**Kick-off: hotel delivery robot**

A company that leases service robots to hotels wants a machine that carries snacks, towels and parcels from reception to the guest's room and comes back by itself. It will take 3,000 a year. Its technicians look after them on site with hand tools and must be able to change the battery there.

**Goods.** 10 kg, in pieces up to 220 wide, 180 deep and 240 mm high. The opening starts at least 500 mm above the floor. It stays locked on the way, also without power, against 500 N. Its closing edge may press with 35 N at most.

**Size.** At most 560 mm wide, 1,100 mm high and 55 kg empty. It turns round within a 600 mm circle.

**Travel.** 0.8 m/s on carpet and stone, loaded ramps of 12°, thresholds of 10 mm and lift gaps of 30 mm. It calls lifts by the hotels' LoRa radio.

**Energy.** 24 V; an eight-hour shift at a mean of 90 W.

**Dock (exists).** Two sprung fingers, 108 and 135 mm above the floor, press with 10 N each and carry 7 A. They may land 12 mm to either side. An infrared beacon sits at 165 mm.

**Safety.** Running into a leg or a wall stops it. It doesn't drive down stairs. A standing person can stop it by hand. A push of a fifth of its weight, up to 900 mm high and from any side, doesn't overturn it. It holds still on a ramp without power. Staff, but not guests, can push a dead robot for 30 minutes.

**Cost.** €3,200 ex works, tooling included.

We are a sheet-metal and plastics maker. We have no welding bay, and final assembly is by hand with ordinary tools.

The designer's answer:

**What the ramp and the shove ask for**

I plan for 47 kg empty, so 57 kg loaded. On 12° the slope pulls with 57 × 9.81 × sin 12° = 116 N. A fifth of the empty weight is 92 N, and at 900 mm that is 83 N m. The ramp sizes the drive; the shove sizes the stance.

**A round body on a middle axle**

Two driven wheels stand on the middle line, 370 mm apart, with four casters round them. The body is 500 mm across and turns inside its own outline. With the axle 150 mm behind the middle, two casters would do, but the front would sweep a circle of 800 mm.

The opening must be high, so the heavy parts go low. The battery lies between the wheels, the computer and scanner stand on a deck at 200 mm, and the compartment floor is at 550 mm.

**Springs for the ramp, a bar for the shove**

At the foot of a 12° ramp the floor drops 157 × tan 6° = 16.5 mm below the line of the casters. Fixed wheels would hang in the air. Each wheel carrier therefore slides on two 12 mm posts, 19 mm down and 16 mm up. At a crest, rubber buffers take the last half millimetre.

Four springs press with 46 N each. With about 80 N of wheel units, the tyres carry some 265 N, so a steady climb needs a grip of 116 / 265 = 0.44. Stiffer springs would grip better but lift the uphill casters.

Sprung singly, the wheels would leave the body to lean over casters 140 mm apart, at less than 461 × 70 / 900 = 36 N. A 10 mm bar of S355 ties the carriers together, so sideways the body stands on the wheels' track. At the point of tipping its end carries about 165 N on a 95 mm arm, which bends the arm's root with 165 × 95 / 98 = 160 MPa. Fore and aft, a small fixed wheel at each end, 200 mm from the centre, runs 4 mm off the floor and catches the body.

**The motor goes into the wheel**

Each 170 mm wheel needs 116 × 0.085 / 2 = 4.9 N m on the ramp. An inline gearmotor 120 mm long behind each tyre would leave 92 mm between the two, and the battery is 110 mm wide. A direct-drive hub motor gives 6 N m rated and 15 peak with no reducer. At 610°/s it runs at 0.9 m/s.

Cost decides how we buy it: a bare stator and magnet ring, built into our own A380 drum and cover. At 6,000 of each a year, die casting pays, and only seats, mating faces and the tyre's grooves are turned.

The axle is C45. If one wheel carries all 560 N, 53 mm from the carrier, the flats see 560 × 53 / 277 = 107 MPa. In a 92 N shove the floor also pushes that tyre inward, and the inner bearing carries (560 × 11.5 + 92 × 85) / 31.5 = 453 N; a 6003 is rated for some 3 kN. A spring-applied brake of 8 N m on each wheel holds the ramp's 4.9 N m without power.

**A door that turns inside the shell**

The door's top turns inward by 81 mm to close the compartment from above. A door that sinks would take that top down through the goods. A hinged one would swing out some 200 mm beyond the body, toward the guest. So the door is a curved polycarbonate shell of 206 mm radius that turns 98° behind the cheek.

It hangs on a steel arm and two 6002 bearings under the compartment. Its top rim runs in five acetal guides, at least two of which always hold it. On a ramp, door and arm need about 1.4 × 9.81 × sin 12° × 0.17 = 0.5 N m. A worm gearmotor of 1.1 N m through a 14 to 56 tooth belt gives 4 N m. A slip clutch of 1 N m limits the upright edge to 1 × 4 / 0.206 = 19 N and the inner end of the door's top, 122 mm from the axis, to 1 × 4 / 0.122 = 33 N. At 1.5 N m that end would press with 49 N. A sprung bolt locks the arm without power.

No post can stand where the arm sweeps, so one front foot of the compartment stands on the 6 mm cargo shelf 160 mm out from the spindle. Half the payload there, on an effective width of 150 mm, gives 50 × 160 / 900 = 9 MPa.

**Plates, posts and mouldings**

Without welding, the frame is laser-cut plates screwed to turned posts and sawn profiles. The bottom plate is 8 mm steel, which keeps weight low; its four post seats are bored in one set-up. Deck and shelves are aluminium. Bridge, cheeks, rails and arm are bent sheet.

The carriers are milled from flat bar and the spindle and hub are turned. Tyres are vulcanised into grooves in the drums. Pads are die-cut foam.

The shells are moulded ABS, 3 to 4 mm thick. Thermoformed shells need cheaper tools, but each would want trimming and bonded bosses. A €60,000 mould over 9,000 robots adds €7. The two light-ring halves share one tool, and the two caster plates are the same piece. The two body shells need no slides in their moulds, only the skirts do for their openings, and the screws at the side seams hide under taped strips.

**Touch, sight and dock**

The two skirts are strapped into one ring on four rubber mounts, which gives 4 mm fore and aft. Two plunger switches stand behind each skirt, because a moulding bends where it is touched. Light ring and charging contacts lie 5 mm inside the widest line, so the skirt is met first.

A planar scanner looks out of a slot at 269 mm. Two depth cameras, four sonars and four downward floor sensors see what it misses. All these are bought, as are casters, computer, router, lift radio, screen and wheel driver. The charging inputs have diodes, so exposed contacts are dead. A red stop button stands at 852 mm.

**Energy and leads**

The pack holds 24 × 30 = 720 Wh. Two 11 W brakes draw 22 W when lifted, so a separate 19 Wh pack releases them for about 50 minutes, through a key switch that guests can't turn.

Motor leads leave through the hollow axles and loop to the driver with slack for the springs. One link and the floor and bumper leads pass the deck's grommet. The trunk climbs a front upright, runs back under the drive shelf and ends behind the compartment, clear of door and scan.

**Building and servicing**

The base is built upward: posts, wheel units with their bar, caster plates, battery, boards. The deck closes it. Then come ring, skirts, door drive, compartment, door and shells.

For a new battery, the technician lays the robot on its side, takes off the door skirt, whose screws are underneath, to reach the plugs, and removes four tray screws. The pack comes out downward by its strap. Laying down 47 kg takes two people, which is the price of a low pack and a whole deck; the buyer must still say whether two can come. A padded tilting cradle, which we have yet to design and supply to each technician, must take its weight.

**Check against the brief**

- **Goods:** met. 10 kg; at 220 mm width the floor is 207 mm deep, and the opening is 273 mm high from 597 mm up.
- **Lock, 500 N:** to be tested. The latch holds 1,000 × 161 / 206 = 780 N at the door; arm and door are unproven.
- **Closing edge:** not shown. The upright edge presses with 19 N, the inner end of the door's top with 33 N, but a clutch that slips at 35 × 0.122 / 4 = 1.07 N m already reaches the limit. It must be set lower: 0.8 N m gives 26 N and still moves the door on a ramp. Each finished door is then to be checked with a force gauge.
- **Size and mass:** met. 502 mm over the main switch, 970 mm high, 47 kg, turning in 504 mm. With the wider base and the bigger battery, 560 mm over that switch and 55 kg must be checked again.
- **Speed:** met, 0.9 m/s.
- **Ramp:** missed. The torque suffices, but I estimate a needed grip of up to 0.55 over the whole ramp, its foot included, against 0.44 in a steady climb, and, with the door downhill, uphill casters that lift just short of 12°. To be tested. The casters must stand further out, with more wheel travel and stronger springs, or the tyres would press less at the foot.
- **Thresholds and lift gaps:** to be tested. A caster dips 3 mm into a 30 mm gap.
- **Lift radio:** fitted; to be tested with the hotels' controllers.
- **Shift:** missed with an aged pack. A new one gives 720 / 90 = 8 h with no reserve, which is to be tested. To serve until it has faded to 80%, with a tenth kept for the way to the dock, it must start with 30 / 0.8 / 0.9 = 42 Ah, perhaps in a larger case, for which the wider base must leave room.
- **Dock:** met in position. Contacts at 108 and 135 mm reach 17 mm to either side, and the eye is at 165 mm. How warm the contacts get at 7 A and 10 N is to be measured.
- **Collision stop:** to be tested, above all at 45° to the travel. It needs 200 mm to stop from full speed and the skirt gives 4. So where the scanner finds anything less than 400 mm ahead, the controller lets the robot only creep, at 0.05 m/s. The bumper switches open after 1 mm, the controller may take 0.03 s, or 1.5 mm, and braking takes 0.05² / (2 × 2) = 0.0006 m, or 0.6 mm: 3.1 mm in all.
- **Stairs:** to be tested, on dark and shiny floors too. The floor sensors look 73 mm ahead of the leading casters, while stopping from 0.9 m/s at 2 m/s² takes 200 mm. Alone they protect only at creep speed. The depth camera in the sensor face is aimed at the floor 878 × tan 30° + 184 − 141 = 550 mm ahead of the casters, and the controller stops the robot where it finds none. Even if it takes 0.2 s to notice, the robot needs only 180 + 200 = 380 mm. In reverse it only creeps.
- **Stop by hand:** met, at 852 mm.
- **Push of 92 N:** missed. I estimate 85 N sideways, 90 N fore and aft and less in between, with the wheels chocked. Even the 30 mm of track that the sideways push lacks would run into the skirt's foot. The supports must enclose a circle of at least 205 mm radius, 92 × 900 / 461 = 180 for the push and 25 for the body's lean: the base must grow toward the allowed 560 mm and get tip wheels on its diagonals too. The lean is a guess until the push has been tested from all sides.
- **Holding on a ramp:** the brakes suffice, 8 against 4.9 N m; the tyres' grip is to be tested.
- **Pushing a dead robot:** met, about 50 minutes from a full reserve pack.
- **Battery change on site:** hand tools suffice; to be tested with two people and the cradle.
- **Cost:** not costed. Bare motor sets, shared tools and screwed plates serve it.

The model that follows has neither the wider base, with its casters, tip wheels, wheel travel and springs, nor the bigger battery, the lower clutch setting or the cradle yet. I won't release it without them, nor before the open tests are passed and the cost is known.

design.py (build123d, millimetres) builds the pieces and their assembly, and ends with product, the parts list, where each made piece names the folder of its shop programs. Its other words: bodies: what moves as one, the first standing still; joins: how the copies of a body hold; joints: a tree, each at 0 in the pose drawn; stops: copies that meet at the end of a range; loops: pins that close a linkage; couples: gears, screws, belts and cables; followers: pushed along until they touch; rolls: how it runs on the floor; springs: their two ends; order: each copy with the way it comes from, and how far; show: about six seconds of the product at work; along: threaded on before the wire is fixed; carries: the load of its use; yearly: how many are made in a year; spec: the ratings, loads, sizes and flows of such a product; drives: what moves each axis; tools: tool points with their payload; harnesses: wires and cables with their ends, holds and runs, cut to length. Part 1 of 4:

FILE: design.py
"""Hotel delivery robot: two sprung hub motors with holding brakes, four casters, a skirt that is its bumper, and one compartment behind a revolving door that locks.

The door looks toward -y and the sensor face toward +y. An azimuth counts from the middle of the door, positive toward +x.
"""
import functools
from math import asin, atan2, cos, degrees, hypot, pi, radians, sin, sqrt, tan

from build123d import *


# ---- Skin
SHELL_WALL, PANEL_WALL, SKIRT_WALL = 4, 3, 3.5
SEAM = 0.3  # half the gap between two mouldings
DRAFT = 1
BASE_R, SKIRT_Z, RING_Z, BODY_Z = 250, 35, 204, 226
SKIRT_GAP = 1  # above and below the skirts, which float
RING_R = 245  # the light ring stands back, so that a wall trips the bumper before it meets the ring
SKIRT_FOOT_R, SKIRT_BELLY, SKIRT_EDGE_R = 232, (248.5, 130), 1.5
WAIST_R, WAIST_Z = 221, (395, 755)
FLARE_R, NECK_R = 630, 2000  # the arcs below and above the waist
LEDGE_Z, LEDGE_SLOPE, LEDGE_EDGE_R = 866, 12, 3
LEDGE_CORNER = (-110, (-147, 800))  # where the ledge starts to turn down, and where it ends
SLOT_Z, SLOT_H, SLOT_END_Y, SLOT_DRAFT = 269, 32, 9, 0.6
SLOT_BACK_Y, SLOT_BACK_R, SLOT_LIP_R = 135, 270, 4.5
DIP = [(0, 713), (62, 718), (108, 740), (132, 772), (148, 812), (166, 849), (188, 874), (212, 888), (250, 900)]  # x, z
BEVEL = [((0, 361), (0, 320)), ((38, 370), (50, 332)), ((83, 412), (102, 384)), ((121, 490), (141, 478)),
         ((147, 597), (160, 594)), ((156, 705), (168, 705)), ((160, 812), (172, 812)), ((161, 940), (174, 940))]  # x, z at its inner and outer edge
SILL_Z = 597
SHIELD_ARC = [(203, 345), (212, 500), (214, SILL_Z)]  # r, z
CRESCENT_W, CRESCENT_TOP_W, CRESCENT_Z, CRESCENT_T = 156, 110, (379, 417, 433), 1.5
CHEEK_SLIT = (-62, 56, 6)  # y, length, height
STRIP_W, STRIP_T = 40, 1.8
PANEL_R, PANEL_Z, PANEL_HALF = 212, 700, 72
RECESS_W = 152
RECESS = [(222, 790), (194, 806), (164, 862), (222, 895.5)]  # y, z: sill, back wall and ceiling
CAMERA_TILT, CAMERA_Y = 30, 186
SONAR_X, SONAR_Z, SONAR_D, SONAR_Y, PORT_D, PORT_FLARE = (-46, -20, 20, 46), 767, 14, 202, 11, 20
STOP_AZ, STOP_Z, STOP_FLATS, STOP_HEAD_D = 142, 852, (PANEL_R + 0.3, PANEL_R - 3.5), 40  # the flats are outside and inside the panel
COVER_Z, COVER_SLOPE, CROWN_R, COVER_TOP_R = 926, 11.8, 2800, 213
COVER_FOOT = (6, 219, 229)  # centre y and half axes of its lower edge
NOTCH_R, NOTCH = 135, [(70, -76), (138, -112), (176, -162)]
PLATEAU_Z, PLATEAU_SLOPE, PLATEAU = 944, 6, (226, 176)
PLATEAU_BLEND, PLATEAU_FADE = 10, 3.5  # the blend round its foot, and the angle at which that sinks into the crown
SCREEN_Y, SCREEN_WINDOW = 90, (177, 130)
DISH_Z, DISH_SLOPE, DISH_X, DISH_R, DISH_Y = 917, 10, 128, 187, (-80, 116)
SPEAKER_AT, SPEAKER_HOLE, SPEAKER_PITCH = (150, 52), 2, 6.5
MIC_Y, MIC_R, MIC_HOLE = -59, 41, 2.4
CONTACT_Z, CONTACT = (108, 135), (34, 6)
DOCK_EYE_Z, DOCK_EYE_D, SKIRT_SLIT_Z = 165, 10, 86
SWITCH_Z, JACK_Z, VENT_Z, RELEASE_Z = 160, 120, 106, 78
VENT, VENT_PROUD = (44, 7), 3

# ---- Door
DOOR_R, DOOR_Z, DOOR_TOP_Z, DOOR_LIP_R, DOOR_SHOULDER, DOOR_LIP_SLOPE = 206, 502, 886, 125, 32, 3
DOOR_HALF, DOOR_TRAVEL, DOOR_GAP = 52, 98, 3
DOOR_TABS, DOOR_SCREW_Z, DOOR_WELL_D = [(-120, -149), (-55, -181), (55, -181), (120, -149)], 511, 8.4
DOOR_RIM_R, DOOR_RIM_Z, DOOR_RIM_TAPER = DOOR_LIP_R - PANEL_WALL, DOOR_TOP_Z + 6, (1, 6)  # a rim on its lip runs in the guides

# ---- Chassis
PLATE_Z, PLATE_T, PLATE_R = SKIRT_Z - SKIRT_GAP, 8, 228
POST_D, POSTS = 16, [(s * x, s * y) for s in (1, -1) for x, y in ((-150, -125), (-42, -198), (42, -198), (150, -125))]
SPACERS = [(s * x, s * y) for s in (1, -1) for x, y in ((-148, -146), (0, -109), (148, -146))]
CASTER_AT, CASTER_H, CASTER_D, CASTER_W, CASTER_TRAIL, CASTER_HOLES, CASTER_TOP_T = (70, 157), 96, 75, 24, 16, 46, 2.5
CASTER_RACE_Z, CASTER_WELL, WELL_MOUTH, WELL_WEB_Y = (81, 87), CASTER_D + 2 * CASTER_TRAIL + 7, 72, 130
CASTER_PLATE_T, CASTER_PLATE_Y, CASTER_PLATE_R = 6, (108, 226.5), 242.45  # its arc is the skirt's inside, which it stops
BAY_Z = CASTER_H + CASTER_PLATE_T
BATTERY, BRIDGE_W, BRIDGE_T, BRIDGE_SCREWS, PAD_T, PAD_SQUEEZED = (110, 156, 156), 64, 3, (36, 188), 8, 5.5
BATTERY_Z, BATTERY_PLAY, TRAY, TRAY_SCREWS = PLATE_Z - PLATE_T, 1.5, (150, 170, 4), (132, 80)
CHEEK_W, CHEEK_TOP_Z, CHEEK_SCREWS = 60, 150, (144, 36)
CARRIER_Y, CARRIER_T, CARRIER_SIZE, CARRIER_SCREW, CONTACT_L, CONTACT_PITCH = -232, 5, (60, 24, 90), (22, -217), 13, 24  # the contacts stand back as far as the light ring
CARRIER_Z, TERMINAL_HOLE, WASHER_T = CASTER_H - CARRIER_T, 8, 0.5
DECK_Z, DECK_T, DECK_R = 200, 6, 226

# A small fixed wheel at each end runs just clear of the floor. It catches the body when it is pushed over its casters, and leads them up a sill
TIP_Y, TIP_D, TIP_W, TIP_CLEAR, TIP_SLEEVE = 200, 50, 18, 4, (10, 6.2, 20)
TIP_FORK_Y, TIP_FORK_Z, TIP_LEG, TIP_WEB, TIP_SCREW_Y = (170, 208), 21, 5, 10.5, (177, 200)
TIP_Z, TIP_FORK_W = TIP_CLEAR + TIP_D / 2, TIP_SLEEVE[2] + 2 * TIP_LEG

# ---- Bumper: two straps join the skirts into a ring, which stands on four rubber mounts and gives way fore and aft
BUMPER_TRAVEL, BUMPER_PLAY = 4, 0.5
MOUNT_D, MOUNT_H, MOUNT_THREAD_L, MOUNT_AT = 15, 15, 6, (177, 115)  # 6 N/mm each in shear
MOUNT_Z, FLANGE_R, EAR_Y = PLATE_Z + MOUNT_H, (224, 230), 95
STRAP, STRAP_X, STRAP_SCREW_Y = (11, 60, 3), 221, (8, 24)
BUMP_SWITCH, BUMP_SWITCH_AT, BUMP_SWITCH_SCREWS = (20, 26, 12), (76, -220.4), [(-6.5, 20), (6.5, 20)]  # two behind each skirt, which bends where it is touched
PLUNGER_D, PLUNGER_L, PLUNGER_STROKE = 5, 11, 5  # the contact opens after 1
CLIFF, CLIFF_AT, CLIFF_SCREWS, CLIFF_EYE_D = (32, 12, 12), (42, -214), 24, 10  # they see the floor through the caster plates

# ---- Wheels and suspension; a hub motor's z runs outward from the middle of its tyre
WHEEL_D, TYRE_W, TRACK = 170, 42, 370  # soft natural rubber, 60 Shore A, for its grip on stone
DROOP, BUMP = 19, 16  # at the foot of a 12 degree ramp the floor lies 16 below the casters, and at its crest 16 above
AXLE_Z = WHEEL_D / 2
DRUM_D, DRUM_BORE, DRUM_Z, DRUM_DRAFT, DRUM_WALL, DRUM_EDGE, DRUM_RIBS, DRUM_PCD = 136, 124, (-19, 23), 0.75, 4, 1.5, 8, 130
DRUM_GROOVE, DRUM_GROOVE_Z = (3, 133), (-7, -1)  # width and floor; the tyre is vulcanised into them
MANDREL_HOLE, MANDREL_THREAD_L = 16, 10  # a rod screwed to the axle's tip guides the magnets over the stator; a cap shuts its hole
BEARINGS = {"6002": (15, 32, 9, 20.4), "6003": (17, 35, 10, 22.8)}  # ISO 15: bore, outside, width, inner ring
SEATS = {number: sizes[1] - 0.02 for number, sizes in BEARINGS.items()}  # housing bores, ISO 286 N7: the outer rings turn
JOURNALS = {number: sizes[0] - 0.01 for number, sizes in BEARINGS.items()}  # ISO 286 g6: the inner rings stand still, and slide on
OUTER_BEARING_Z, INNER_BEARING_Z, WAVE_GAP, STATOR_Z, MAGNET_Z = 9, -23, 0.6, (-3, 7.5), (-13, 14)
STATOR_SLOTS, YOKE_BORE, CODE_BORE, CODE_Z = 27, 58, 43, (-15.5, -13)
GUIDE_X, GUIDE_Y, BUSH_Z = 118, 45, 63
GUIDE_D, BUSH_D, BUSH_L = 12, 21, 57  # linear ball bearing LM12LUU
GUIDE_SEAT, GUIDE_Z = GUIDE_D + 0.02, PLATE_Z - 3  # the posts stand in bored seats, ISO 286 G7
SLIDER, SLIDER_Z, CLAMP, CLAMP_SCREWS = (32, 120), (61, 90.5), (32, 44, 6), (18, 26)
SLIDER_IN = GUIDE_X - SLIDER[0] / 2
AXLE_D, AXLE_FLATS, AXLE_BORE, AXLE_END, FLAT_L, STATOR_SEAT, LEAD_SLOT = 16, 12, 8, SLIDER_IN - TRACK / 2, SLIDER[0], 20, (-15, -3)  # the flats' shoulder seats on the carrier
BRAKE_D, BRAKE_Z, DISC_Z, BRAKE_HEX, HEX_Z, HEX_GAP = 84, (AXLE_END + SLIDER[0], -29.5), (-35, -32), 34, -37, 2
BRAKE_SCREWS = [(-15, -26), (-15, 26)]  # up from the axle, and across
BUFFER_D, BUFFER_SHORT, BUFFER_LONG, BLOCK_T = 20, SLIDER_Z[0] - DROOP - PLATE_Z, 20, 6
CLAMP_Z = AXLE_Z + AXLE_FLATS / 2
BLOCK_Z = BUSH_Z + BUSH_L + BUMP + BUFFER_LONG
SPRING_D, SPRING_WIRE, SPRING_COILS, SPRING_FREE = 26, 2, 8, 97  # 46 N as fitted, 18 N at full droop; more would lift the uphill casters on a ramp
SPRING_Z = SLIDER_Z[1]

# An anti-roll bar ties the two carriers together, so that sideways the body stands on the wheels' track
BAR_D, BAR_BEND_R, BAR_Y, BAR_Z, BAR_END = 10, 15, -95, 69, SLIDER_IN - 0.5
BAR_POST, BAR_POST_X, BAR_BUSH, KEEPER_T, KEEPER_SCREWS = (15, 20, 55), 42, (14, 18, 2), 3, 26  # the bush's seat, flange and its thickness
KEEPER_Y = BAR_Y - BAR_BUSH[0] / 2
BAR_POST_Y = KEEPER_Y + BAR_POST[1] / 2
SHOE_L, SHOE_H, SHOE_WALL, SHOE_SLOT, SHOE_SCREWS = 40, 10, 3, (15, BAR_D + 0.2), [(-15, 0), (15, 0)]

# ---- Upper frame
PROFILE, PROFILE_BORE, THREAD_L = 20, 5, 15
UPRIGHT_X, FRONT_Y, BACK_Y, MAST_Y = 90, -150, 80, 150
SHELF_Z, SHELF_T, SHELF_R, SHELF_TAB_Z = 487, 4, 200, 466
RAIL_X, RAIL_T, RAIL_W, RAIL_FOOT_X = WAIST_R - SHELL_WALL - 1, 4, 36, 195
CARGO_Z, CARGO_T, FLOOR_RIBS, FLOOR_RIB_Y = 543, 6, (45, 95), -70
FLOOR_Z, BAY, BAY_R, BAY_DRAFT, JAMB_Y = 550, (280, 245, 320), 197, 0.6, -134
LINER_FEET, LINER_EARS = [(-112, -115), (112, -115), (-112, 22), (112, 22)], [(-152, -66), (152, -66), (-75, 60), (75, 60)]
ROOF_Z, ROOF_T, ROOF_R = FLOOR_Z + BAY[2], 4, 184
SHIELD_SCREW_Z, PANEL_SCREW_Z = (440, 462), (725, 845)
SHELL_SCREW_Y, SHELL_SCREW_Z = 10, (425, 575, 725)
COVER_CLIPS, CLIP_HOLE, CLIP_Z = [(-66, -76), (66, -76), (-100, -22), (100, -22)], 9, ROOF_Z + ROOF_T + 4
SWITCH_SEAT, JACK_SEAT, RELEASE_SEAT = (248.6, 245.9), (247.6, 245.1), (241.4, 238.8)  # flats outside and inside the skirt
RING_SCREW_R, RING_SCREW_AZ, RING_WALL, RING_LIP_L, LED_R = 217, (-72, -24, 24, 72), 3.2, 15, 230
RING_LEAD, RING_STOP_R, RING_RIBS, RING_RIB_PITCH, RING_RIB_R, RING_RIB = 1, 241, 10, 12, 239, (8, 1.6)
SCREEN, SCREEN_SCREW_X, HEAD_POST_X, HEAD_POST_L, SCREEN_BRACKET_T = (192, 146, 14), 104, 70, 50, 4
HEAD_POSTS, SCREEN_SCREWS = ([(-x, SCREEN_Y), (x, SCREEN_Y)] for x in (HEAD_POST_X, SCREEN_SCREW_X))
SCREEN_BRACKET_Z = ROOF_Z + ROOF_T + HEAD_POST_L + SCREEN_BRACKET_T
PILOT, BOSS_D = 3.4, 8.4  # for 4.2 thread-forming screws
INSERT_D, INSERT_HOLE, INSERT_L = 6.5, 5.9, 8  # self-tapping insert for M4

# ---- Door drive: HTD 5M belt, 415 long
BELT_PITCH, BELT_W, BELT_T, PULLEY_TEETH, PULLEY_Z, MOTOR_Y, MOTOR_SCREWS = 5, 9, 1.7, (14, 56), (502, 516), 115, (52, 24)
MOTOR_SLIDE, CLUTCH_D, CLUTCH_SLEEVE = 8, 22, 12  # the clutch slips at 1 N m, which is 33 N at the inner end of the door's top
SHAFT_D, SHAFT_FLAT, CLUTCH_Z, SET_SCREW_Z = 8, 3, PULLEY_Z[0] - 12, PULLEY_Z[0] - 6  # the flat's distance is from the axis
HUB_Z, HUB_D, HUB_FLANGE_D, HUB_SPIGOT_D, HUB_PCD = (499, 527), 42, 64, 40, 53
ARM_Z, ARM_T, ARM_HALF, TAB_W = 524, 3, 43, 20
STOP_R, LIMIT_R = 110, 150
DOOR_GUIDE_AZ, DOOR_GUIDE_W, DOOR_GUIDE_PLAY = (30, -30, -66, -102, -130), 16, (0.5, 1)  # two of them at least straddle the rim; play beside and above it
DOOR_GUIDE_FOOT, DOOR_GUIDE_SCREWS = (24, 16, 4), [(-7, -112), (7, -112)]
LOCK, LOCK_R, LOCK_FOOT, LOCK_SCREWS = (26, 24, 34), 161, (26, 48, 4), [(0, -18), (0, 18)]
BOLT, BOLT_REACH, BOLT_STROKE, BOLT_PLAY = (10, 9), 10, 9, 0.8
REST_R, REST_AZ, REST_GAP = 155, 30, 1.5  # two rests catch the arm when someone leans on the door

# ---- Electrics
BOARD_T, STANDOFF = 1.6, 10
POWER_BOARD, CONTROL_BOARD, DOOR_BOARD = (150, 70), (130, 76), (124, 60)
POWER_AT, DRIVER_AT, CONTROL_AT, DOOR_BOARD_AT = (0, -150), (0, 150), (0, -125), (0, 92)
DRIVER_H, COMPUTER, COMPUTER_AT, COMPUTER_SCREWS, COMPUTER_EAR_T = 32, (150, 110, 50), (0, 25), (164, 50), 4
ROUTER, ROUTER_AT, RADIO, RADIO_AT = (60, 70, 25), (-147, -70), (40, 60, 20), (160, -66)
RESERVE, RESERVE_R, RESERVE_AZ, RESERVE_SCREWS, RESERVE_EAR_T = (60, 30, 54), 219, -35, [(-35, 0), (35, 0)], 3
SCANNER, SCANNER_AT = (60, 60, 85), (0, 189)
CAMERA, CAMERA_GAP, CAMERA_SCREWS = (90, 25, 25), 4, 45
REAR_CAMERA_Z, CAMERA_BRACKET = 412, (2 * UPRIGHT_X + PROFILE, 20, 4)  # a second camera looks out of the crescent
LAMP, LAMP_Y, LAMP_SCREWS = (130, 12), 15, 146
GROMMET_D, DECK_WAY, SHELF_WAYS = 36, (105, -85), [(128, 105), (48, 165)]


# ================================================================ Helpers
def slope(angle):
    return tan(radians(angle))


def polar(r, azimuth):
    return r * sin(radians(azimuth)), -r * cos(radians(azimuth))


def corners(dx, dy, at=(0, 0)):
    return [(at[0] + i * dx / 2, at[1] + j * dy / 2) for j in (-1, 1) for i in (-1, 1)]


def both_sides(half):
    """A row of points that starts on x = 0, with its mirror image ahead of it."""
    return [(-p[0], *p[1:]) for p in half[:0:-1]] + list(half)


def upright_plane(y):
    """Sketch plane with x and z as they are; its normal points to -y."""
    return Plane.XZ.offset(-y)


def sloped_plane(z, angle):
    return Plane((0, 0, z), x_dir=(1, 0, 0), z_dir=(0, -sin(radians(angle)), cos(radians(angle))))


def shifted(points, by):
    """Points of a curve, moved to its right."""
    out = []
    for k, p in enumerate(points):
        a, b = points[max(k - 1, 0)], points[min(k + 1, len(points) - 1)]
        run = hypot(b[0] - a[0], b[1] - a[1])
        out.append((p[0] + by * (b[1] - a[1]) / run, p[1] - by * (b[0] - a[0]) / run))
    return out


def outline(points, plane=Plane.XZ, radius=0):
    with BuildSketch(plane) as sketch:
        with BuildLine():
            Polyline(*points, close=True)
        make_face()
        if radius:
            fillet(sketch.vertices(), radius)
    return sketch.sketch


def radial_plane(azimuth):
    x, y = polar(1, azimuth)
    return Plane((0, 0, 0), x_dir=(x, y, 0), z_dir=(y, -x, 0))


def rod(at, along, d, length, taper=0):
    """A round boss or hole from a point; it widens by the taper, in degrees a side."""
    plane = Plane(at, z_dir=along)
    return Solid.make_cone(d / 2, d / 2 + length * slope(taper), length, plane) if taper else Solid.make_cylinder(d / 2, length, plane)


def block(x, y, z):
    return Solid.make_box(x[1] - x[0], y[1] - y[0], z[1] - z[0], Plane((x[0], y[0], z[0])))


def cut(tools):
    add(tools, mode=Mode.SUBTRACT)


X, Y, Z = (1, 0, 0), (0, 1, 0), (0, 0, 1)
NX, NY, NZ = (-1, 0, 0), (0, -1, 0), (0, 0, -1)
ON_FLOOR = (Align.CENTER, Align.CENTER, Align.MIN)
LEDGE_PLANE = sloped_plane(LEDGE_Z, LEDGE_SLOPE)
COVER_PLANE = sloped_plane(COVER_Z, COVER_SLOPE)
PLATEAU_PLANE = sloped_plane(PLATEAU_Z, PLATEAU_SLOPE)
DISH_PLANE = sloped_plane(DISH_Z, DISH_SLOPE)
CEILING_PLANE = sloped_plane(RECESS[2][1] - RECESS[2][0] * slope(CAMERA_TILT), CAMERA_TILT)
CEILING_PLANE = CEILING_PLANE.shift_origin(CEILING_PLANE.from_local_coords((0, CAMERA_Y / cos(radians(CAMERA_TILT)))))
STOP_WAY = Vector(*polar(1, STOP_AZ), 0)
STOP_OUT, STOP_IN = (Vector(*polar(r, STOP_AZ), STOP_Z) for r in STOP_FLATS)


# ================================================================ Outer forms; an inset gives the room inside a wall
def body_r(z):
    if z < WAIST_Z[0]:
        return WAIST_R + FLARE_R - sqrt(FLARE_R**2 - (WAIST_Z[0] - z) ** 2)
    return WAIST_R + NECK_R - sqrt(NECK_R**2 - max(z - WAIST_Z[1], 0) ** 2)


@functools.cache
def barrel(inset):
    low, high = BODY_Z - 10 * inset, 905 + inset
    with BuildPart() as form:
        with BuildSketch(Plane.XZ):
            with BuildLine():
                waist = Line(*[(WAIST_R - inset, z) for z in WAIST_Z])
                flare = TangentArc(waist @ 0, (body_r(low) - inset, low), tangent=(0, -1))
                neck = TangentArc(waist @ 1, (body_r(high) - inset, high), tangent=(0, 1))
                Polyline(flare @ 1, (0, low), (0, high), neck @ 1)
            make_face()
        revolve(axis=Axis.Z)
    return form.part


@functools.cache
def above_ledge(drop):
    """All that lies over the line between body and top cover, lowered by drop."""
    start, end = LEDGE_CORNER
    level = lambda y: (y, LEDGE_Z + y * slope(LEDGE_SLOPE) - drop)
    with BuildPart() as form:
        with BuildSketch(Plane.YZ):
            with BuildLine():
                ledge = Line(level(270), level(start))
                corner = TangentArc(ledge @ 1, (end[0] + drop, end[1] - drop), tangent=ledge % 1)
                Polyline(corner @ 1, (-270, end[1] - 10 - drop), (-270, 1000), (270, 1000), ledge @ 0)
            make_face()
        extrude(amount=270, both=True)
    return form.part


@functools.cache
def dip(grow):
    """The dip in the sensor shell's upper edge; its ledge falls outward."""
    with BuildPart() as form:
        for y in (30, 250):
            fall = lambda x: (y - sqrt(max(WAIST_R**2 - x**2, 80**2))) * slope(5)
            points = shifted(both_sides([(x, z - fall(x)) for x, z in DIP]), grow)
            with BuildSketch(upright_plane(y)):
                with BuildLine():
                    Spline(*points)
                    Polyline(points[-1], (points[-1][0], 990), (points[0][0], 990), points[0])
                make_face()
        loft(ruled=True)
    return form.part


def scanner_slot(grow):
    half, y = SLOT_H / 2 + grow, SLOT_END_Y - grow
    mouth = half + 260 * slope(SLOT_DRAFT)
    with BuildPart() as form:
        side = [(y, SLOT_Z - half), (y + 260, SLOT_Z - mouth), (y + 260, SLOT_Z + mouth), (y, SLOT_Z + half)]
        extrude(outline(side, Plane.YZ, half - 2), amount=270, both=True)
    return form.part


@functools.cache
def sensor_form(inset):
    with BuildPart() as form:
        add(barrel(inset))
        cut(scanner_slot(inset))
        if not inset:
            fillet([e for e in form.edges() if abs((p := e @ 0.5).Z - SLOT_Z) < SLOT_H and p.Y > 1 and hypot(p.X, p.Y) > WAIST_R], SLOT_LIP_R)
        back = rod((0, SLOT_BACK_Y - SLOT_BACK_R, SLOT_Z - SLOT_H), Z, 2 * (SLOT_BACK_R - inset), 2 * SLOT_H)
        add(back & barrel(SHELL_WALL))
        split(bisect_by=upright_plane(SEAM - inset), keep=Keep.BOTTOM)
        cut(dip(inset))
    return form.part


@functools.cache
def shield_form(inset, top=SILL_Z):
    with BuildPart() as form:
        with BuildSketch(Plane.XZ):
            with BuildLine():
                arc = ThreePointArc(*[(r - inset, z) for r, z in SHIELD_ARC])
                Polyline(arc @ 0, (0, SHIELD_ARC[0][1]), (0, top), arc @ 1)
            make_face()
        revolve(axis=Axis.Z)
    return form.part


def bevel_face(sink):
    """The U-shaped bevel round door and shield, sunk into the wall."""
    on = lambda x, z, r: Vector(x, -sqrt(r * r - x * x), z)
    inner = [on(x, z, min(204 + (z - 361) / 20, 211)) for x, z in both_sides([row[0] for row in BEVEL])]
    outer = [on(x, z, body_r(z)) for x, z in both_sides([row[1] for row in BEVEL])]
    rails = [[], []]
    for k, (a, b) in enumerate(zip(inner, outer)):
        way = (b - a).normalized()
        normal = (outer[min(k + 1, len(outer) - 1)] - outer[max(k - 1, 0)]).cross(way).normalized()
        rails[0].append(a - (b - a) * 0.9 + normal * sink)
        rails[1].append(b + (b - a) * 0.9 + normal * sink)
    return Face.make_surface_from_curves(*[Edge.make_spline(rail, parameters=bevel_steps(outer)) for rail in rails])


def bevel_steps(points):
    return [sum((b - a).length for a, b in zip(points[:k], points[1:])) for k in range(len(points))]


@functools.cache
def door_way(inset):
    """The room that shield and door take inside the door shell."""
    with BuildPart() as form:
        add(shield_form(inset - SEAM))
        add(rod((0, 0, SILL_Z), Z, 2 * (DOOR_R + DOOR_GAP + 1 - inset), 400))
        add(rod((0, 0, SILL_Z), Z, 2 * (SHIELD_ARC[2][0] + SEAM - inset), 0.5))
        add(rod((0, 0, SHIELD_ARC[0][1]), NZ, 2 * (SHIELD_ARC[0][0] + SEAM - inset), 200))
    return form.part


@functools.cache
def door_form(inset):
    with BuildPart() as form:
        add(barrel(inset))
        split(bisect_by=upright_plane(inset - SEAM), keep=Keep.TOP)
        cut(door_way(inset / 4))
        split(bisect_by=bevel_face(inset), keep=Keep.TOP)
        cut(above_ledge(inset))
    return form.part


def notch(grow):
    """The top cover's notch over the door."""
    with BuildPart() as form:
        for z in (780, 930):
            more = grow + (z - DOOR_TOP_Z) * slope(2)
            edge = shifted(NOTCH, -more)
            with BuildSketch(Plane.XY.offset(z)) as plan:
                add(outline(both_sides([(0, edge[0][1]), *edge, (edge[-1][0], -260)]), Plane.XY))
                Circle(NOTCH_R - more, mode=Mode.SUBTRACT)
                fillet([v for v in plan.vertices() if abs(v.X) < 115], 12 + more)
                fillet([v for v in plan.vertices() if 130 < abs(v.X) < 150], 60 + more)
        loft(ruled=True)
    return form.part


def crown(plane, inset):
    axis = Plane(plane.from_local_coords((0, -350, -CROWN_R)), x_dir=X, z_dir=plane.y_dir)
    return Solid.make_cylinder(CROWN_R - inset, 700, axis)


def plateau(inset):
    with BuildPart() as form:
        for depth in (inset, 45):
            more = depth * slope(22) - inset * 1.1
            with BuildSketch(PLATEAU_PLANE.offset(-depth)):
                with Locations((0, PLATEAU[1] / 2)):
                    RectangleRounded(PLATEAU[0] + 2 * more, PLATEAU[1] + 2 * more, 14 + more)
        loft(ruled=True)
        fillet(form.faces().sort_by(Axis.Z)[-1].edges(), 6 - inset)
    return form.part


def plateau_blend(inset):
    with BuildPart() as form:
        add([plateau(inset), crown(sloped_plane(COVER_Z - 1.4, COVER_SLOPE - PLATEAU_FADE), inset) & rod((0, 0, LEDGE_Z), Z, 2 * BASE_R, 200)])
        fillet(form.faces().filter_by(lambda f: len(f.inner_wires()) == 1)[0].inner_wires()[0].edges(), PLATEAU_BLEND + inset)
        split(bisect_by=upright_plane(-17), keep=Keep.BOTTOM)
    return form.part


def dish(inset):
    with BuildPart() as form:
        for rise in (0, 14):
            more = rise * 1.5 + inset * 0.3
            with BuildSketch(DISH_PLANE.offset(rise - inset)) as plan:
                Circle(DISH_R + more)
                with Locations((DISH_X - more, DISH_Y[0] - more)):
                    Rectangle(150, 300, align=Align.MIN, mode=Mode.INTERSECT)
                fillet([v for v in plan.vertices() if abs(v.Y) > 1], 10 + more)
        loft(ruled=True)
        fillet(form.faces().filter_by(GeomType.PLANE).sort_by(SortBy.AREA)[-2].edges(), 10 + inset)
    return form.part


@functools.cache
def cover_drum(inset):
    """The top cover's wall: it leans in, most at the sensor face."""
    with BuildPart() as form:
        for share in (-1.2 - inset / 50, 1.3):
            between = lambda foot, top: foot + (top - foot) * share
            with BuildSketch(sloped_plane(between(LEDGE_Z, COVER_Z - 4), LEDGE_SLOPE)):
                with Locations((0, between(COVER_FOOT[0], 0))):
                    Ellipse(between(COVER_FOOT[2], COVER_TOP_R / cos(radians(LEDGE_SLOPE))) - inset, between(COVER_FOOT[1], COVER_TOP_R) - inset, rotation=-90)
        loft(ruled=True)
    return form.part


@functools.cache
def cover_form(inset):
    with BuildPart() as form:
        add(cover_drum(inset))
        add(crown(COVER_PLANE, inset), mode=Mode.INTERSECT)
        cut(notch(inset))
        fillet(form.faces().filter_by(GeomType.CYLINDER).sort_by(SortBy.AREA)[-1].edges(), 6 - inset)
        add(plateau_blend(inset) & rod((0, 0, LEDGE_Z + 20), Z, 2 * (COVER_TOP_R - 5 - inset), 200))
        cut([side - plateau(inset) for side in (dish(inset), dish(inset).mirror(Plane.YZ))])
    return form.part


@functools.cache
def panel_form(inset):
    with BuildPart() as recess:
        extrude(outline(RECESS, Plane.YZ), amount=RECESS_W, both=True)
        flank = [(RECESS_W / 2 + (y - 198) * slope(5), y) for y in (150, 230)]
        extrude(outline([*flank, *[(-x, y) for x, y in flank[::-1]]], Plane.XY), amount=1000, dir=Z, mode=Mode.INTERSECT)
        fillet([e for e in recess.edges() if e.center().Y < RECESS[0][0] - 1], 4)
        if inset:
            offset(amount=inset, kind=Kind.INTERSECTION)
    with BuildPart() as form:
        add(rod((0, 0, PANEL_Z - 10 * inset), Z, 2 * (PANEL_R - inset), 300))
        cut(recess.part)
    return form.part


@functools.cache
def door_section(inset):
    low = DOOR_Z - 10 * abs(inset)
    height = lambda r: DOOR_TOP_Z - inset - (r - DOOR_LIP_R) * slope(DOOR_LIP_SLOPE)
    with BuildSketch() as section:
        add(outline([(0, low), (DOOR_R - inset, low), (DOOR_R - inset, height(DOOR_R - inset)), (0, height(0))], Plane.XY))
        fillet(section.vertices().group_by(Axis.X)[-1].sort_by(Axis.Y)[-1], DOOR_SHOULDER - inset)
    return section.sketch


def door_dome(inset):
    with BuildPart() as form:
        revolve(radial_plane(180) * door_section(inset), Axis.Z)
    return form.part


@functools.cache
def skirt_form(inset):
    top = RING_Z - SKIRT_GAP + 10 * inset
    lean = (BASE_R - SKIRT_BELLY[0]) / (RING_Z - SKIRT_BELLY[1])
    with BuildPart() as form:
        with BuildSketch(Plane.XZ) as section:
            with BuildLine():
                side = Line((BASE_R - inset + lean * (top - RING_Z), top), (SKIRT_BELLY[0] - inset, SKIRT_BELLY[1]))
                belly = TangentArc(side @ 1, (SKIRT_FOOT_R - 0.7 * inset, SKIRT_Z + inset), tangent=side % 1)
                Polyline(belly @ 1, (0, SKIRT_Z + inset), (0, top), side @ 0)
            make_face()
            fillet(section.vertices().group_by(Axis.Y)[0].sort_by(Axis.X)[-1], 6 - inset)
        revolve(axis=Axis.Z)
    return form.part


def crescent(shrink):
    bottom, tip, top = CRESCENT_Z
    with BuildSketch(upright_plane(-150)) as sketch:
        with BuildLine():
            ThreePointArc((-CRESCENT_W / 2, tip), (0, bottom), (CRESCENT_W / 2, tip))
            Polyline((CRESCENT_W / 2, tip), (CRESCENT_TOP_W / 2, top), (-CRESCENT_TOP_W / 2, top), (-CRESCENT_W / 2, tip))
        make_face()
        if shrink:
            offset(amount=-shrink, kind=Kind.INTERSECTION)
        tips = sketch.vertices().sort_by(Axis.X)
        fillet([tips[0], tips[-1]], 2)
        fillet(sketch.vertices().group_by(Axis.Y)[-1], 30 - shrink)
    return sketch.sketch


# ================================================================ Mouldings
def shell_screws(side):
    """Where the screws under the side strips enter the shell on that side (y), and which way is out."""
    return [((s * (WAIST_R - 0.5), side * SHELL_SCREW_Y, z), (s, 0, 0)) for s in (-1, 1) for z in SHELL_SCREW_Z]


def pilots(seats, along, room, d=PILOT):
    """Tapered holes that core the bosses out down to the wall."""
    return [rod(at, along, d, 60, -0.55) & room for at in seats]


def shell_seats(side):
    """Flat pads that bear on the side rails."""
    return [block(sorted((s * RAIL_X, s * (RAIL_X + 2))), sorted((side * SEAM, side * 22)), (z - 8, z + 8)) for s in (-1, 1) for z in SHELL_SCREW_Z]


def shell_holes(side):
    return [tool for at, out in shell_screws(side) for tool in (rod(at, -Vector(out), 4.5, 8), rod(Vector(at) - Vector(out) * 2.5, out, 4, 4, 45))]


def upper_edge(form, above):
    """Where a shell's outside meets its ledge."""
    return [e for e in form.edges().filter_by(GeomType.BSPLINE) if (p := e @ 0.5).Z > above and abs(p.Y) > 5 and hypot(p.X, p.Y) > body_r(p.Z) - 0.05]


def make_sensor_shell(drilled=True):
    with BuildPart() as shell:
        add(sensor_form(0))
        cut(above_ledge(0))
        fillet(upper_edge(shell, PANEL_Z), LEDGE_EDGE_R)
        cut(sensor_form(SHELL_WALL))
        cut(rod((0, 0, PANEL_Z - 20), Z, 2 * (PANEL_R + SEAM), 300))
        bay = both_sides([(0, SCANNER_AT[1] + SCANNER[1] / 2 + 3), (SCANNER[0] / 2 + 2, SCANNER_AT[1] + SCANNER[1] / 2 + 3), (SCANNER[0] / 2 + 4, 100)])
        extrude(outline(bay, Plane.XY), amount=SLOT_Z + SLOT_H / 2 + 0.6, dir=Z, mode=Mode.SUBTRACT)  # the scanner stands through the slot's floor
        add(shell_seats(1))
        if drilled:
            cut(shell_holes(1))
    return shell.part


def make_door_shell(drilled=True):
    with BuildPart() as shell:
        add(door_form(0))
        fillet(upper_edge(shell, LEDGE_CORNER[1][1] + 25), LEDGE_EDGE_R)
        cut(door_form(SHELL_WALL))
        revolve(outline([(WAIST_R - 0.7, SILL_Z - 2), (WAIST_R + 0.7, SILL_Z - 3.4), (WAIST_R + 0.7, SILL_Z - 0.6)]), Axis.Z, mode=Mode.SUBTRACT)  # the cheeks' joint line
        y, length, height = CHEEK_SLIT
        cut(block((-sqrt(WAIST_R**2 - (y + length / 2) ** 2) + SHELL_WALL, -sqrt(WAIST_R**2 - (y - length / 2) ** 2)), (-130, -5), (SILL_Z - 2 - height / 2, SILL_Z - 2 + height / 2)))
        add(shell_seats(-1))
        if drilled:
            cut(shell_holes(-1))
    return shell.part


def make_shield():
    back = FRONT_Y - PROFILE / 2
    seats = [(s * UPRIGHT_X, back, z) for s in (-1, 1) for z in SHIELD_SCREW_Z]
    edge = shifted(both_sides([row[0] for row in BEVEL[:6]]), 11)
    with BuildPart() as bosses:
        add([rod(at, NY, BOSS_D, 50, 0.5) for at in seats])
        add(shield_form(PANEL_WALL / 2), mode=Mode.INTERSECT)
    with BuildPart() as shield:
        with BuildSketch(upright_plane(-100)):
            with BuildLine():
                Spline(*edge)
                Line(edge[-1], edge[0])
            make_face()
        extrude(amount=130)
        add(shield_form(0), mode=Mode.INTERSECT)
        cut(shield_form(PANEL_WALL))
        cut(make_crescent_window(-SEAM))
        extrude(crescent(6), amount=80, mode=Mode.SUBTRACT)
        add(bosses.part)
        cut(pilots(seats, NY, shield_form(PANEL_WALL - 0.4)))
    return shield.part


def make_crescent_window(shrink=0):
    with BuildPart() as window:
        extrude(crescent(shrink), amount=80)
        add(shield_form(shrink), mode=Mode.INTERSECT)
        cut(shield_form(CRESCENT_T))
    return window.part


def make_side_strip():
    with BuildPart() as strip:
        with BuildSketch(Plane.YZ):
            with Locations((0, sum(WAIST_Z) / 2)):
                SlotOverall(WAIST_Z[1] - WAIST_Z[0], STRIP_W, rotation=90)
        extrude(amount=BASE_R)
        Cylinder(WAIST_R + STRIP_T, 2000, mode=Mode.INTERSECT)
        Cylinder(WAIST_R, 2000, mode=Mode.SUBTRACT)
    return strip.part


def sonar_ports():
    return [rod((x, SONAR_Y, SONAR_Z), Y, PORT_D, 14, PORT_FLARE) for x in SONAR_X]


def make_sensor_panel(drilled=True):
    seats = [(s * UPRIGHT_X, MAST_Y + PROFILE / 2, z) for s in (-1, 1) for z in PANEL_SCREW_Z]
    with BuildPart() as bosses:
        add([rod(at, Y, BOSS_D, 50, 0.5) for at in seats])
        add([rod((x, SONAR_Y - 9, SONAR_Z), Y, SONAR_D + 4, 25, DRAFT) for x in SONAR_X])
        Cylinder(PANEL_R - PANEL_WALL / 2, 2000, mode=Mode.INTERSECT)
    with BuildPart() as panel:
        with BuildSketch(LEDGE_PLANE.offset(1)):  # the brim shuts the gap under the top cover
            with Locations((0, COVER_FOOT[0])):
                Ellipse(COVER_FOOT[1] - PANEL_WALL - 1, COVER_FOOT[2] - PANEL_WALL - 1)
        extrude(amount=PANEL_WALL)
        add(panel_form(0))
        cut(panel_form(PANEL_WALL))
        split(bisect_by=LEDGE_PLANE.offset(1 + PANEL_WALL), keep=Keep.BOTTOM)
        extrude(outline([(0, 0), polar(400, 180 - PANEL_HALF), (0, 400), polar(400, 180 + PANEL_HALF)], Plane.XY), amount=1000, dir=Z, mode=Mode.INTERSECT)
        add(bosses.part)
        cut(pilots(seats, Y, rod((0, 0, 0), Z, 2 * (PANEL_R - PANEL_WALL + 0.4), 1000)))
        cut([rod((x, SONAR_Y, SONAR_Z), NY, SONAR_D, 12, 0.6) for x in SONAR_X])
        cut(sonar_ports())
        with BuildSketch(upright_plane(PANEL_R - 10)):  # the camera's window
            with Locations((0, CEILING_PLANE.origin.Z + 1)):
                RectangleRounded(80, 13, 2)
        extrude(amount=45, mode=Mode.SUBTRACT)
        add([rod(STOP_OUT, -STOP_WAY, 24, 1.5, 60), rod(STOP_IN, STOP_WAY, 24, 1.5, 60)])  # the stop button's seat
        if drilled:
            cut(rod(STOP_IN, STOP_WAY, 16, 5))
    return panel.part


def speaker_holes():
    rows = [(DISH_X + 4 + SPEAKER_PITCH * (i + j % 2 / 2), 12 + SPEAKER_PITCH * j) for i in range(9) for j in range(16)]
    return [(s * x, y) for x, y in rows if hypot(x, y) < DISH_R - 5 for s in (-1, 1)]


def make_top_cover():
    seats = [(x, y, CLIP_Z) for x, y in COVER_CLIPS] + [(x, y, SCREEN_BRACKET_Z) for x, y in SCREEN_SCREWS]
    with BuildPart() as bosses:
        add(rod((0, MIC_Y, 880), Z, 2 * MIC_R + 12, 60))  # the microphone array's seat
        cut(rod((0, MIC_Y, 880), Z, 2 * MIC_R + 7, 60))
        split(bisect_by=COVER_PLANE.offset(-PANEL_WALL - 1.5), keep=Keep.TOP)
        add([rod(at, Z, 2 * INSERT_D, 60, 0.5) for at in seats])
        add(cover_form(PANEL_WALL / 2), mode=Mode.INTERSECT)
    ceiling = lambda x, y: PLATEAU_Z + y * slope(PLATEAU_SLOPE) if y > 0 else COVER_Z + y * slope(COVER_SLOPE) - x * x / (2 * CROWN_R)
    with BuildPart() as cover:
        add(cover_form(0))
        cut(cover_form(PANEL_WALL))
        add(above_ledge(-SEAM), mode=Mode.INTERSECT)
        cut(door_dome(-DOOR_GAP))
        with BuildSketch(PLATEAU_PLANE):
            with Locations((0, SCREEN_Y)):
                RectangleRounded(*SCREEN_WINDOW, 2)
        extrude(amount=6, dir=Z, both=True, mode=Mode.SUBTRACT)
        add(bosses.part)
        mics = [(0, 0)] + [polar(MIC_R, 60 * k) for k in range(6)]
        cut([rod((x, y, z), Z, INSERT_HOLE, ceiling(x, y) - PANEL_WALL - z, -0.55) for x, y, z in seats]
            + [rod((x, MIC_Y + y, 895), Z, MIC_HOLE, 35) for x, y in mics]
            + [rod((x, y, 905), Z, SPEAKER_HOLE, 45) for x, y in speaker_holes()])
    return cover.part


def door_wells():
    """The door's screws go in from outside, below the sill, where the shield hides them."""
    return [rod((x, y - PANEL_WALL, DOOR_SCREW_Z), NY, DOOR_WELL_D, 30, DRAFT) for x, y in DOOR_TABS]


def make_door():
    seats = [(x, y, DOOR_SCREW_Z) for x, y in DOOR_TABS]
    with BuildPart() as bosses:
        add([rod(at, NY, DOOR_WELL_D + 5, 30, DRAFT) for at in seats])
        add(door_dome(PANEL_WALL / 2), mode=Mode.INTERSECT)
    (thinner, length), rise = DOOR_RIM_TAPER, PANEL_WALL * slope(DOOR_LIP_SLOPE)
    with BuildPart() as door:
        with BuildSketch(radial_plane(-DOOR_HALF)):
            add(door_section(0))
            add(outline([(DOOR_RIM_R, DOOR_TOP_Z - 1), (DOOR_LIP_R, DOOR_TOP_Z - 1), (DOOR_LIP_R, DOOR_RIM_Z - rise), (DOOR_RIM_R, DOOR_RIM_Z)], Plane.XY))
            cut(door_section(PANEL_WALL))
            Rectangle(2 * DOOR_RIM_R, 2000, mode=Mode.SUBTRACT)
        revolve(axis=Axis.Z, revolution_arc=2 * DOOR_HALF)
        for s in (-1, 1):  # the rim's ends are tapered, to find their way into the guides
            for r, way, z in ((DOOR_RIM_R, 1, DOOR_TOP_Z - 5), (DOOR_LIP_R, -1, DOOR_TOP_Z + 0.3)):
                wedge = [(s * length, -r - 2 * way * thinner), (-2 * s * length, -r + way * thinner), (s * length, -r + way * thinner)]
                extrude(Rot(0, 0, s * DOOR_HALF) * outline(wedge, Plane.XY.offset(z)), amount=20, dir=Z, mode=Mode.SUBTRACT)
        add(bosses.part)
        cut(door_wells() + [rod(at, NY, 4.5, PANEL_WALL) for at in seats])
    return door.part


def door_guide_hook():
    """The underside of a guide, as y and z from the roof: up its web, over the door's rim and down its finger."""
    beside, above = DOOR_GUIDE_PLAY
    web, finger, throat, tip = beside - DOOR_RIM_R, -DOOR_LIP_R - beside, DOOR_RIM_Z + above - ROOF_Z - ROOF_T, DOOR_TOP_Z + above - ROOF_Z - ROOF_T
    return [(web + throat * slope(DRAFT), 0), (web, throat), (finger, throat), (finger - (throat - tip) * slope(DRAFT), tip)]


def door_guide_flanks():
    (width, _, t), top = DOOR_GUIDE_FOOT, door_guide_hook()[1][1] + PANEL_WALL
    flank = [(width / 2, 0), (width / 2 - 0.1, t), (DOOR_GUIDE_W / 2 + 0.2, t + 5), (DOOR_GUIDE_W / 2, top)]
    with BuildPart() as form:
        extrude(outline([(-x, z) for x, z in flank[::-1]] + flank), amount=ROOF_R, both=True)
    return form.part


def make_door_guide():
    """It stands on the roof and straddles the door's rim."""
    (width, depth, t), w, hook = DOOR_GUIDE_FOOT, PANEL_WALL, door_guide_hook()
    (root, _), (web, throat), (finger, _), (end, tip) = hook
    with BuildPart() as guide:
        back = [(end - w, tip), (finger - w + 0.1, throat + w), (web + w, throat + w), (root + w, t), (root + depth - 0.1, t), (root + depth, 0)]
        extrude(outline(hook + back, Plane.YZ), amount=width, both=True)
        add(door_guide_flanks(), mode=Mode.INTERSECT)
        with BuildSketch(Plane.XY.offset(t)):  # a gusset between the screws
            with Locations((0, root + depth / 2)):
                Rectangle(2, depth - 2)
        extrude(amount=throat - t, taper=0.6)
        split(bisect_by=Plane((0, root + depth + 1, t), x_dir=X, z_dir=(0, throat + w - t, depth - w)), keep=Keep.BOTTOM)
        for s in (-1, 1):  # the slot flares at both ends
            flare = [(s * 2, web), (s * width / 2, web + 2), (s * width / 2, finger - 2), (s * 2, finger)]
            extrude(outline(flare, Plane.XY.offset(throat)), amount=throat, dir=NZ, taper=-DRAFT, mode=Mode.SUBTRACT)
        cut([rod((x, y, 0), Z, 3.4, t) for x, y in DOOR_GUIDE_SCREWS])
    return guide.part


def mount_cups():
    """The room round the rubber mounts, which widens toward their feet."""
    return [rod((x, y, MOUNT_Z), NZ, MOUNT_D + 2, MOUNT_H, 14) for x, y in MOUNTS[:2]]


def skirt_half():
    """A skirt half on the -y side. Two ears carry the cups for its mounts and run beside the spacers; two more take the straps."""
    seats, ear_x = [(x, y, SKIRT_Z) for x, y in STRAP_SCREWS if y < 0], SPACERS[2][0] + POST_D / 2 + BUMPER_PLAY
    with BuildPart() as skirt:
        add(skirt_form(0))
        fillet(skirt.edges().sort_by(Axis.Z)[-1], SKIRT_EDGE_R)
        cut(skirt_form(SKIRT_WALL))
        split(bisect_by=upright_plane(-SEAM), keep=Keep.TOP)
        with BuildSketch():
            Circle(FLANGE_R[1])  # cut back at the ends, so that it clears casters and tip wheel when it gives way
            Rectangle(2 * ear_x, 2 * BASE_R, mode=Mode.INTERSECT)
            Circle(FLANGE_R[0])
            for s in (-1, 1):
                with Locations((s * (ear_x + 50), -EAR_Y - 50)):
                    RectangleRounded(100, 100, 10, mode=Mode.SUBTRACT)
                with Locations((s * (STRAP_X + 8), 0)):
                    RectangleRounded(30, STRAP[1] + 4, 5, mode=Mode.SUBTRACT)
        extrude(amount=SKIRT_Z + 10, mode=Mode.SUBTRACT)
        add([rod((x, y, MOUNT_Z + SKIRT_WALL), NZ, MOUNT_D + 2 * SKIRT_WALL, MOUNT_H, 14) for x, y in MOUNTS[:2]])
        add([rod(at, Z, BOSS_D + 0.6, 13, -DRAFT) for at in seats])
        cut(mount_cups() + [rod((x, y, MOUNT_Z), Z, 4.5, SKIRT_WALL) for x, y in MOUNTS[:2]] + [rod(at, Z, PILOT - 0.1, 13, 0.55) for at in seats])
    return skirt.part


def door_skirt_openings():
    with BuildPart() as openings:
        with BuildSketch(upright_plane(-236)):
            with Locations(*[(0, z) for z in CONTACT_Z]):
                RectangleRounded(CONTACT[0] + 2 * SKIRT_GAP, CONTACT[1] + 2 * SKIRT_GAP, 0.8)
            with Locations((0, DOCK_EYE_Z)):
                Circle(DOCK_EYE_D / 2 + SKIRT_GAP)
            with Locations((0, SKIRT_SLIT_Z)):
                SlotOverall(14, 3)
        extrude(amount=20)
    return openings.part


def make_door_skirt():
    with BuildPart() as skirt:
        add(skirt_half())
        cut(door_skirt_openings())
    return skirt.part


def sensor_skirt_openings():
    with BuildPart() as openings:
        with BuildSketch(upright_plane(-236)):
            with Locations((0, SWITCH_Z)):
                Circle(8.1)
            with Locations((0, JACK_Z)):
                Circle(4.1)
            with Locations((0, VENT_Z)):
                SlotOverall(*VENT)
            with Locations((0, RELEASE_Z)):
                Circle(6.1)
        extrude(amount=20)
        add([rod((0, -SWITCH_SEAT[0], SWITCH_Z), NY, 20, 4), rod((0, -JACK_SEAT[0], JACK_Z), NY, 12, 4), rod((0, -RELEASE_SEAT[0], RELEASE_Z), NY, 16, 5, 5)])
    return openings.part


def make_sensor_skirt():
    with BuildPart() as skirt:
        add(skirt_half())
        add(block((-10, 10), (-RELEASE_SEAT[0], -RELEASE_SEAT[1]), (RELEASE_Z - 7, RELEASE_Z + 8)))
        cut(sensor_skirt_openings())
        cut(block((-11, 11), (-SWITCH_SEAT[1], -236), (SWITCH_Z - 11, RING_Z)))  # flats for the panel nuts
        cut(block((-9, 9), (-JACK_SEAT[1], -236), (JACK_Z - 9, RING_Z)))
        cut(block((-10, 10), (-RELEASE_SEAT[1], -230), (RELEASE_Z - 9, RELEASE_Z + 8)))
    return skirt.part

def ring_section():
    """A channel, open downward, with a foot on the deck, a tongue that centres the shells and a chamfer that leads the skirts under it."""
    w, top = RING_WALL, body_r(BODY_Z)
    tongue, crest = top - SHELL_WALL - 1.4, BODY_Z - SEAM
    return [(RING_R - RING_LEAD, RING_Z), (RING_R, RING_Z + RING_LEAD), (top, crest), (tongue, crest), (tongue - 0.3, BODY_Z + 3), (tongue - 2, BODY_Z + 3), (tongue - 2.2, crest),
            (LED_R - w + 0.4, crest), (LED_R - w, DECK_Z + w), (RING_SCREW_R - 7, DECK_Z + w), (RING_SCREW_R - 7, DECK_Z), (LED_R, DECK_Z),
            (LED_R + 0.4, crest - w), (top - w, crest - w), (RING_R - w, RING_Z)]


def make_light_ring():
    lip, inside = BASE_R - SKIRT_WALL - 0.4, RING_R - RING_WALL
    with BuildPart() as lips:  # they back the skirts at their seams
        revolve(outline([(inside, RING_Z), (inside + 1, DECK_Z), (lip - 0.1, DECK_Z), (lip, RING_Z + RING_LEAD), (inside + 1, RING_Z + RING_LEAD)]), Axis.Z)
        side = [(5 - RING_LIP_L, DECK_Z), (-RING_LIP_L, RING_Z + RING_LEAD), (0, RING_Z + RING_LEAD), (0, DECK_Z)]
        extrude(outline(side, Plane.YZ), amount=BASE_R, both=True, mode=Mode.INTERSECT)
    with BuildPart() as ribs:  # their feet stop a skirt's upper edge before it can hook behind the wall
        with BuildSketch(Plane.XY.offset(DECK_Z)):
            with PolarLocations(RING_RIB_R, RING_RIBS, -90 - (RING_RIBS - 1) * RING_RIB_PITCH / 2, RING_RIBS * RING_RIB_PITCH):
                Rectangle(*RING_RIB)
        extrude(amount=BODY_Z - RING_WALL - DECK_Z, taper=-0.6)
        revolve(outline([(RING_STOP_R - 0.1, DECK_Z), (RING_STOP_R, RING_Z), (BASE_R, RING_Z), (BASE_R, DECK_Z)]), Axis.Z, mode=Mode.SUBTRACT)
    with BuildPart() as ring:
        revolve(outline(ring_section()), Axis.Z)
        add([lips.part, ribs.part])
        split(bisect_by=upright_plane(-SEAM), keep=Keep.TOP)
        cut([rod((*polar(RING_SCREW_R, a), DECK_Z), Z, 4.5, 5) for a in RING_SCREW_AZ])
        cut(block((-WAIST_R + 2, WAIST_R - 2), (-21, 0), (DECK_Z, DECK_Z + 5)))  # room for the side rails
        cut(block((-SCANNER[0] / 2 - 2, SCANNER[0] / 2 + 2), (-SCANNER_AT[1] - SCANNER[1] / 2 - 2, 0), (DECK_Z, DECK_Z + 5)))  # and for the scanner
    return ring.part


def liner_form(grow):
    with BuildPart() as form:
        for z in (FLOOR_Z - grow, ROOF_Z + 5 - grow):
            more = grow + (z - FLOOR_Z - BAY[2] / 2) * slope(BAY_DRAFT)
            with BuildSketch(Plane.XY.offset(z)) as plan:
                Circle(BAY_R + more)
                with Locations((0, BAY[1] - BAY_R + more)):
                    Rectangle(BAY[0] + 2 * more, 400, align=(Align.CENTER, Align.MAX), mode=Mode.INTERSECT)
                fillet(plan.vertices().group_by(Axis.Y)[-1], 20 + more)
                fillet(plan.vertices().group_by(Axis.Y)[0], 6 + more)
        loft(ruled=True)
        fillet(form.faces().sort_by(Axis.Z)[0].edges(), 3 + grow)
    return form.part


def liner_mouth(grow):
    with BuildPart() as form:
        edge = [(-250, SILL_Z - grow), (JAMB_Y + grow, SILL_Z - grow), (JAMB_Y + 3 + grow, ROOF_Z - 22), (JAMB_Y + 30 + grow, ROOF_Z + 10), (-250, ROOF_Z + 10)]
        extrude(outline(edge, Plane.YZ), amount=250, both=True)
    return form.part


def make_liner():
    with BuildPart() as liner:
        add(liner_form(PANEL_WALL))
        with BuildSketch(Plane.XY.offset(ROOF_Z)):  # ears for the roof
            with Locations(*LINER_EARS):
                RectangleRounded(24, 24, 5)
        extrude(amount=-PANEL_WALL)
        add([rod((x, y, ROOF_Z - 13), Z, BOSS_D, 11, DRAFT) for x, y in LINER_EARS] + [rod((x, y, CARGO_Z), Z, 15, 5, 5) for x, y in LINER_FEET])
        for r in FLOOR_RIBS:  # they stand on the cargo shelf
            rib = [(r - 0.8, CARGO_Z), (r + 0.8, CARGO_Z), (r + 0.9, FLOOR_Z - 1), (r - 0.9, FLOOR_Z - 1)]
            revolve(outline(rib, upright_plane(FLOOR_RIB_Y)), Axis((0, FLOOR_RIB_Y, 0), Z))
        cut(liner_form(0))
        cut(liner_mouth(0))
        split(bisect_by=Plane.XY.offset(ROOF_Z), keep=Keep.BOTTOM)
        cut([rod((x, y, ROOF_Z), NZ, PILOT, 13, -0.55) for x, y in LINER_EARS])
        cut([tool for x, y in LINER_FEET for tool in (rod((x, y, CARGO_Z), Z, 4.5, 9), rod((x, y, CARGO_Z + PANEL_WALL), Z, 9.5, 6, 5))])
    return liner.part


JAMB_SEAL, JAMB_SEAL_L = [(0, 0), (6, 0), (15, 12), (0, 12)], 245


def make_jamb_seal():
    """Narrows the gap between liner and door to less than a finger; the door doesn't touch it."""
    with BuildPart() as seal:
        extrude(outline(JAMB_SEAL, Plane.XY), amount=JAMB_SEAL_L / 2, both=True)
    return seal.part


# ================================================================ Turned pieces; a row is diameter, z and the chamfer there
def broken(rows):
    """The closed profile through rows, as radius and z, with its corners broken."""
    points, out = [Vector(row[0] / 2, row[1]) for row in rows], []
    for k, (row, p) in enumerate(zip(rows, points)):
        out += [p + (q - p).normalized() * row[2] for q in (points[k - 1], points[(k + 1) % len(rows)])] if len(row) > 2 else [p]
    return [(p.X, p.Y) for p in out]


def turned(rows):
    with BuildPart() as part:
        revolve(outline(broken(rows)), Axis.Z)
    return part.part


COARSE = {3: 0.5, 4: 0.7, 5: 0.8, 6: 1}  # ISO 261


def blind_thread(at, along, size, depth):
    return [rod(at, along, size, depth), rod(at, along, size - COARSE[size], depth + 3 * COARSE[size])]


SUNK = {4: (4.5, 9), 5: (5.5, 11.2)}  # ISO 10642: hole and countersink


def countersunk(at, along, size, depth):
    hole, sink = SUNK[size]
    return [rod(at, along, hole, depth), rod(at, along, sink, (sink - size) / 2, -45)]


def pillar(d, length):
    with BuildPart() as part:
        Cylinder(d / 2, length, align=ON_FLOOR)
        chamfer(part.edges().filter_by(GeomType.CIRCLE), 0.5)
        cut(blind_thread((0, 0, 0), Z, 6, THREAD_L) + blind_thread((0, 0, length), NZ, 6, THREAD_L))
    return part.part


SPACER_L, DECK_POST_L, GUIDE_L, SHELF_POST_L = CASTER_H - PLATE_Z, DECK_Z - DECK_T - BAY_Z, BLOCK_Z - GUIDE_Z, CARGO_Z - CARGO_T - SHELF_Z
SLEEVE = (20, 15.2, CARGO_Z - CARGO_T - HUB_Z[1])
FOOT, REST_L = (SLEEVE[0], 6.6, 6), ARM_Z - REST_GAP - SHELF_Z


def make_deck_post():
    return pillar(POST_D, DECK_POST_L)


def make_shelf_post():
    return pillar(POST_D, SHELF_POST_L)


def make_guide_post():
    return pillar(GUIDE_D, GUIDE_L)


def make_door_rest():
    with BuildPart() as rest:
        add(turned([(0, 0), (POST_D, 0, 0.5), (POST_D, REST_L, 2), (0, REST_L)]))
        cut(blind_thread((0, 0, 0), Z, 6, THREAD_L))
    return rest.part


def collar(d, bore, length):
    return turned([(bore, 0), (d, 0, 0.5), (d, length, 0.5), (bore, length)])


def make_spacer():
    return pillar(POST_D, SPACER_L)


def make_spindle_sleeve():
    return collar(*SLEEVE)


def make_spindle_foot():
    """With its screw out it slides aside, and a new belt passes under the spindle."""
    return collar(*FOOT)


SPINDLE_Z, SPINDLE_L = SHELF_Z + FOOT[2], SHELF_POST_L - FOOT[2]
SPINDLE_D = JOURNALS["6002"]
SPINDLE = [(0, 0), (SLEEVE[0], 0, 0.5), (SLEEVE[0], HUB_Z[0] - SPINDLE_Z), (SPINDLE_D, HUB_Z[0] - SPINDLE_Z), (SPINDLE_D, SPINDLE_L, 1), (0, SPINDLE_L)]


def make_door_spindle():
    with BuildPart() as spindle:
        add(turned(SPINDLE))
        cut(blind_thread((0, 0, 0), Z, 6, THREAD_L) + blind_thread((0, 0, SPINDLE_L), NZ, 6, THREAD_L))
    return spindle.part


def door_hub_rows():
    seat, width, (low, high) = SEATS["6002"], BEARINGS["6002"][2], HUB_Z
    outside = [(HUB_D - 0.05, low, 0.5), (HUB_D - 0.05, PULLEY_Z[1]), (HUB_FLANGE_D, PULLEY_Z[1], 0.5), (HUB_FLANGE_D, ARM_Z, 0.5), (HUB_SPIGOT_D - 0.3, ARM_Z), (HUB_SPIGOT_D - 0.3, high, 0.5)]
    return outside + [(seat, high, 0.5), (seat, high - width), (seat - 4, high - width), (seat - 4, low + width), (seat, low + width), (seat, low, 0.5)]


def make_door_hub():
    with BuildPart() as hub:
        add(turned(door_hub_rows()))
        cut([rod((x, y, PULLEY_Z[1]), Z, 4.5, 10) for x, y in HUB_SCREWS])
    return hub.part
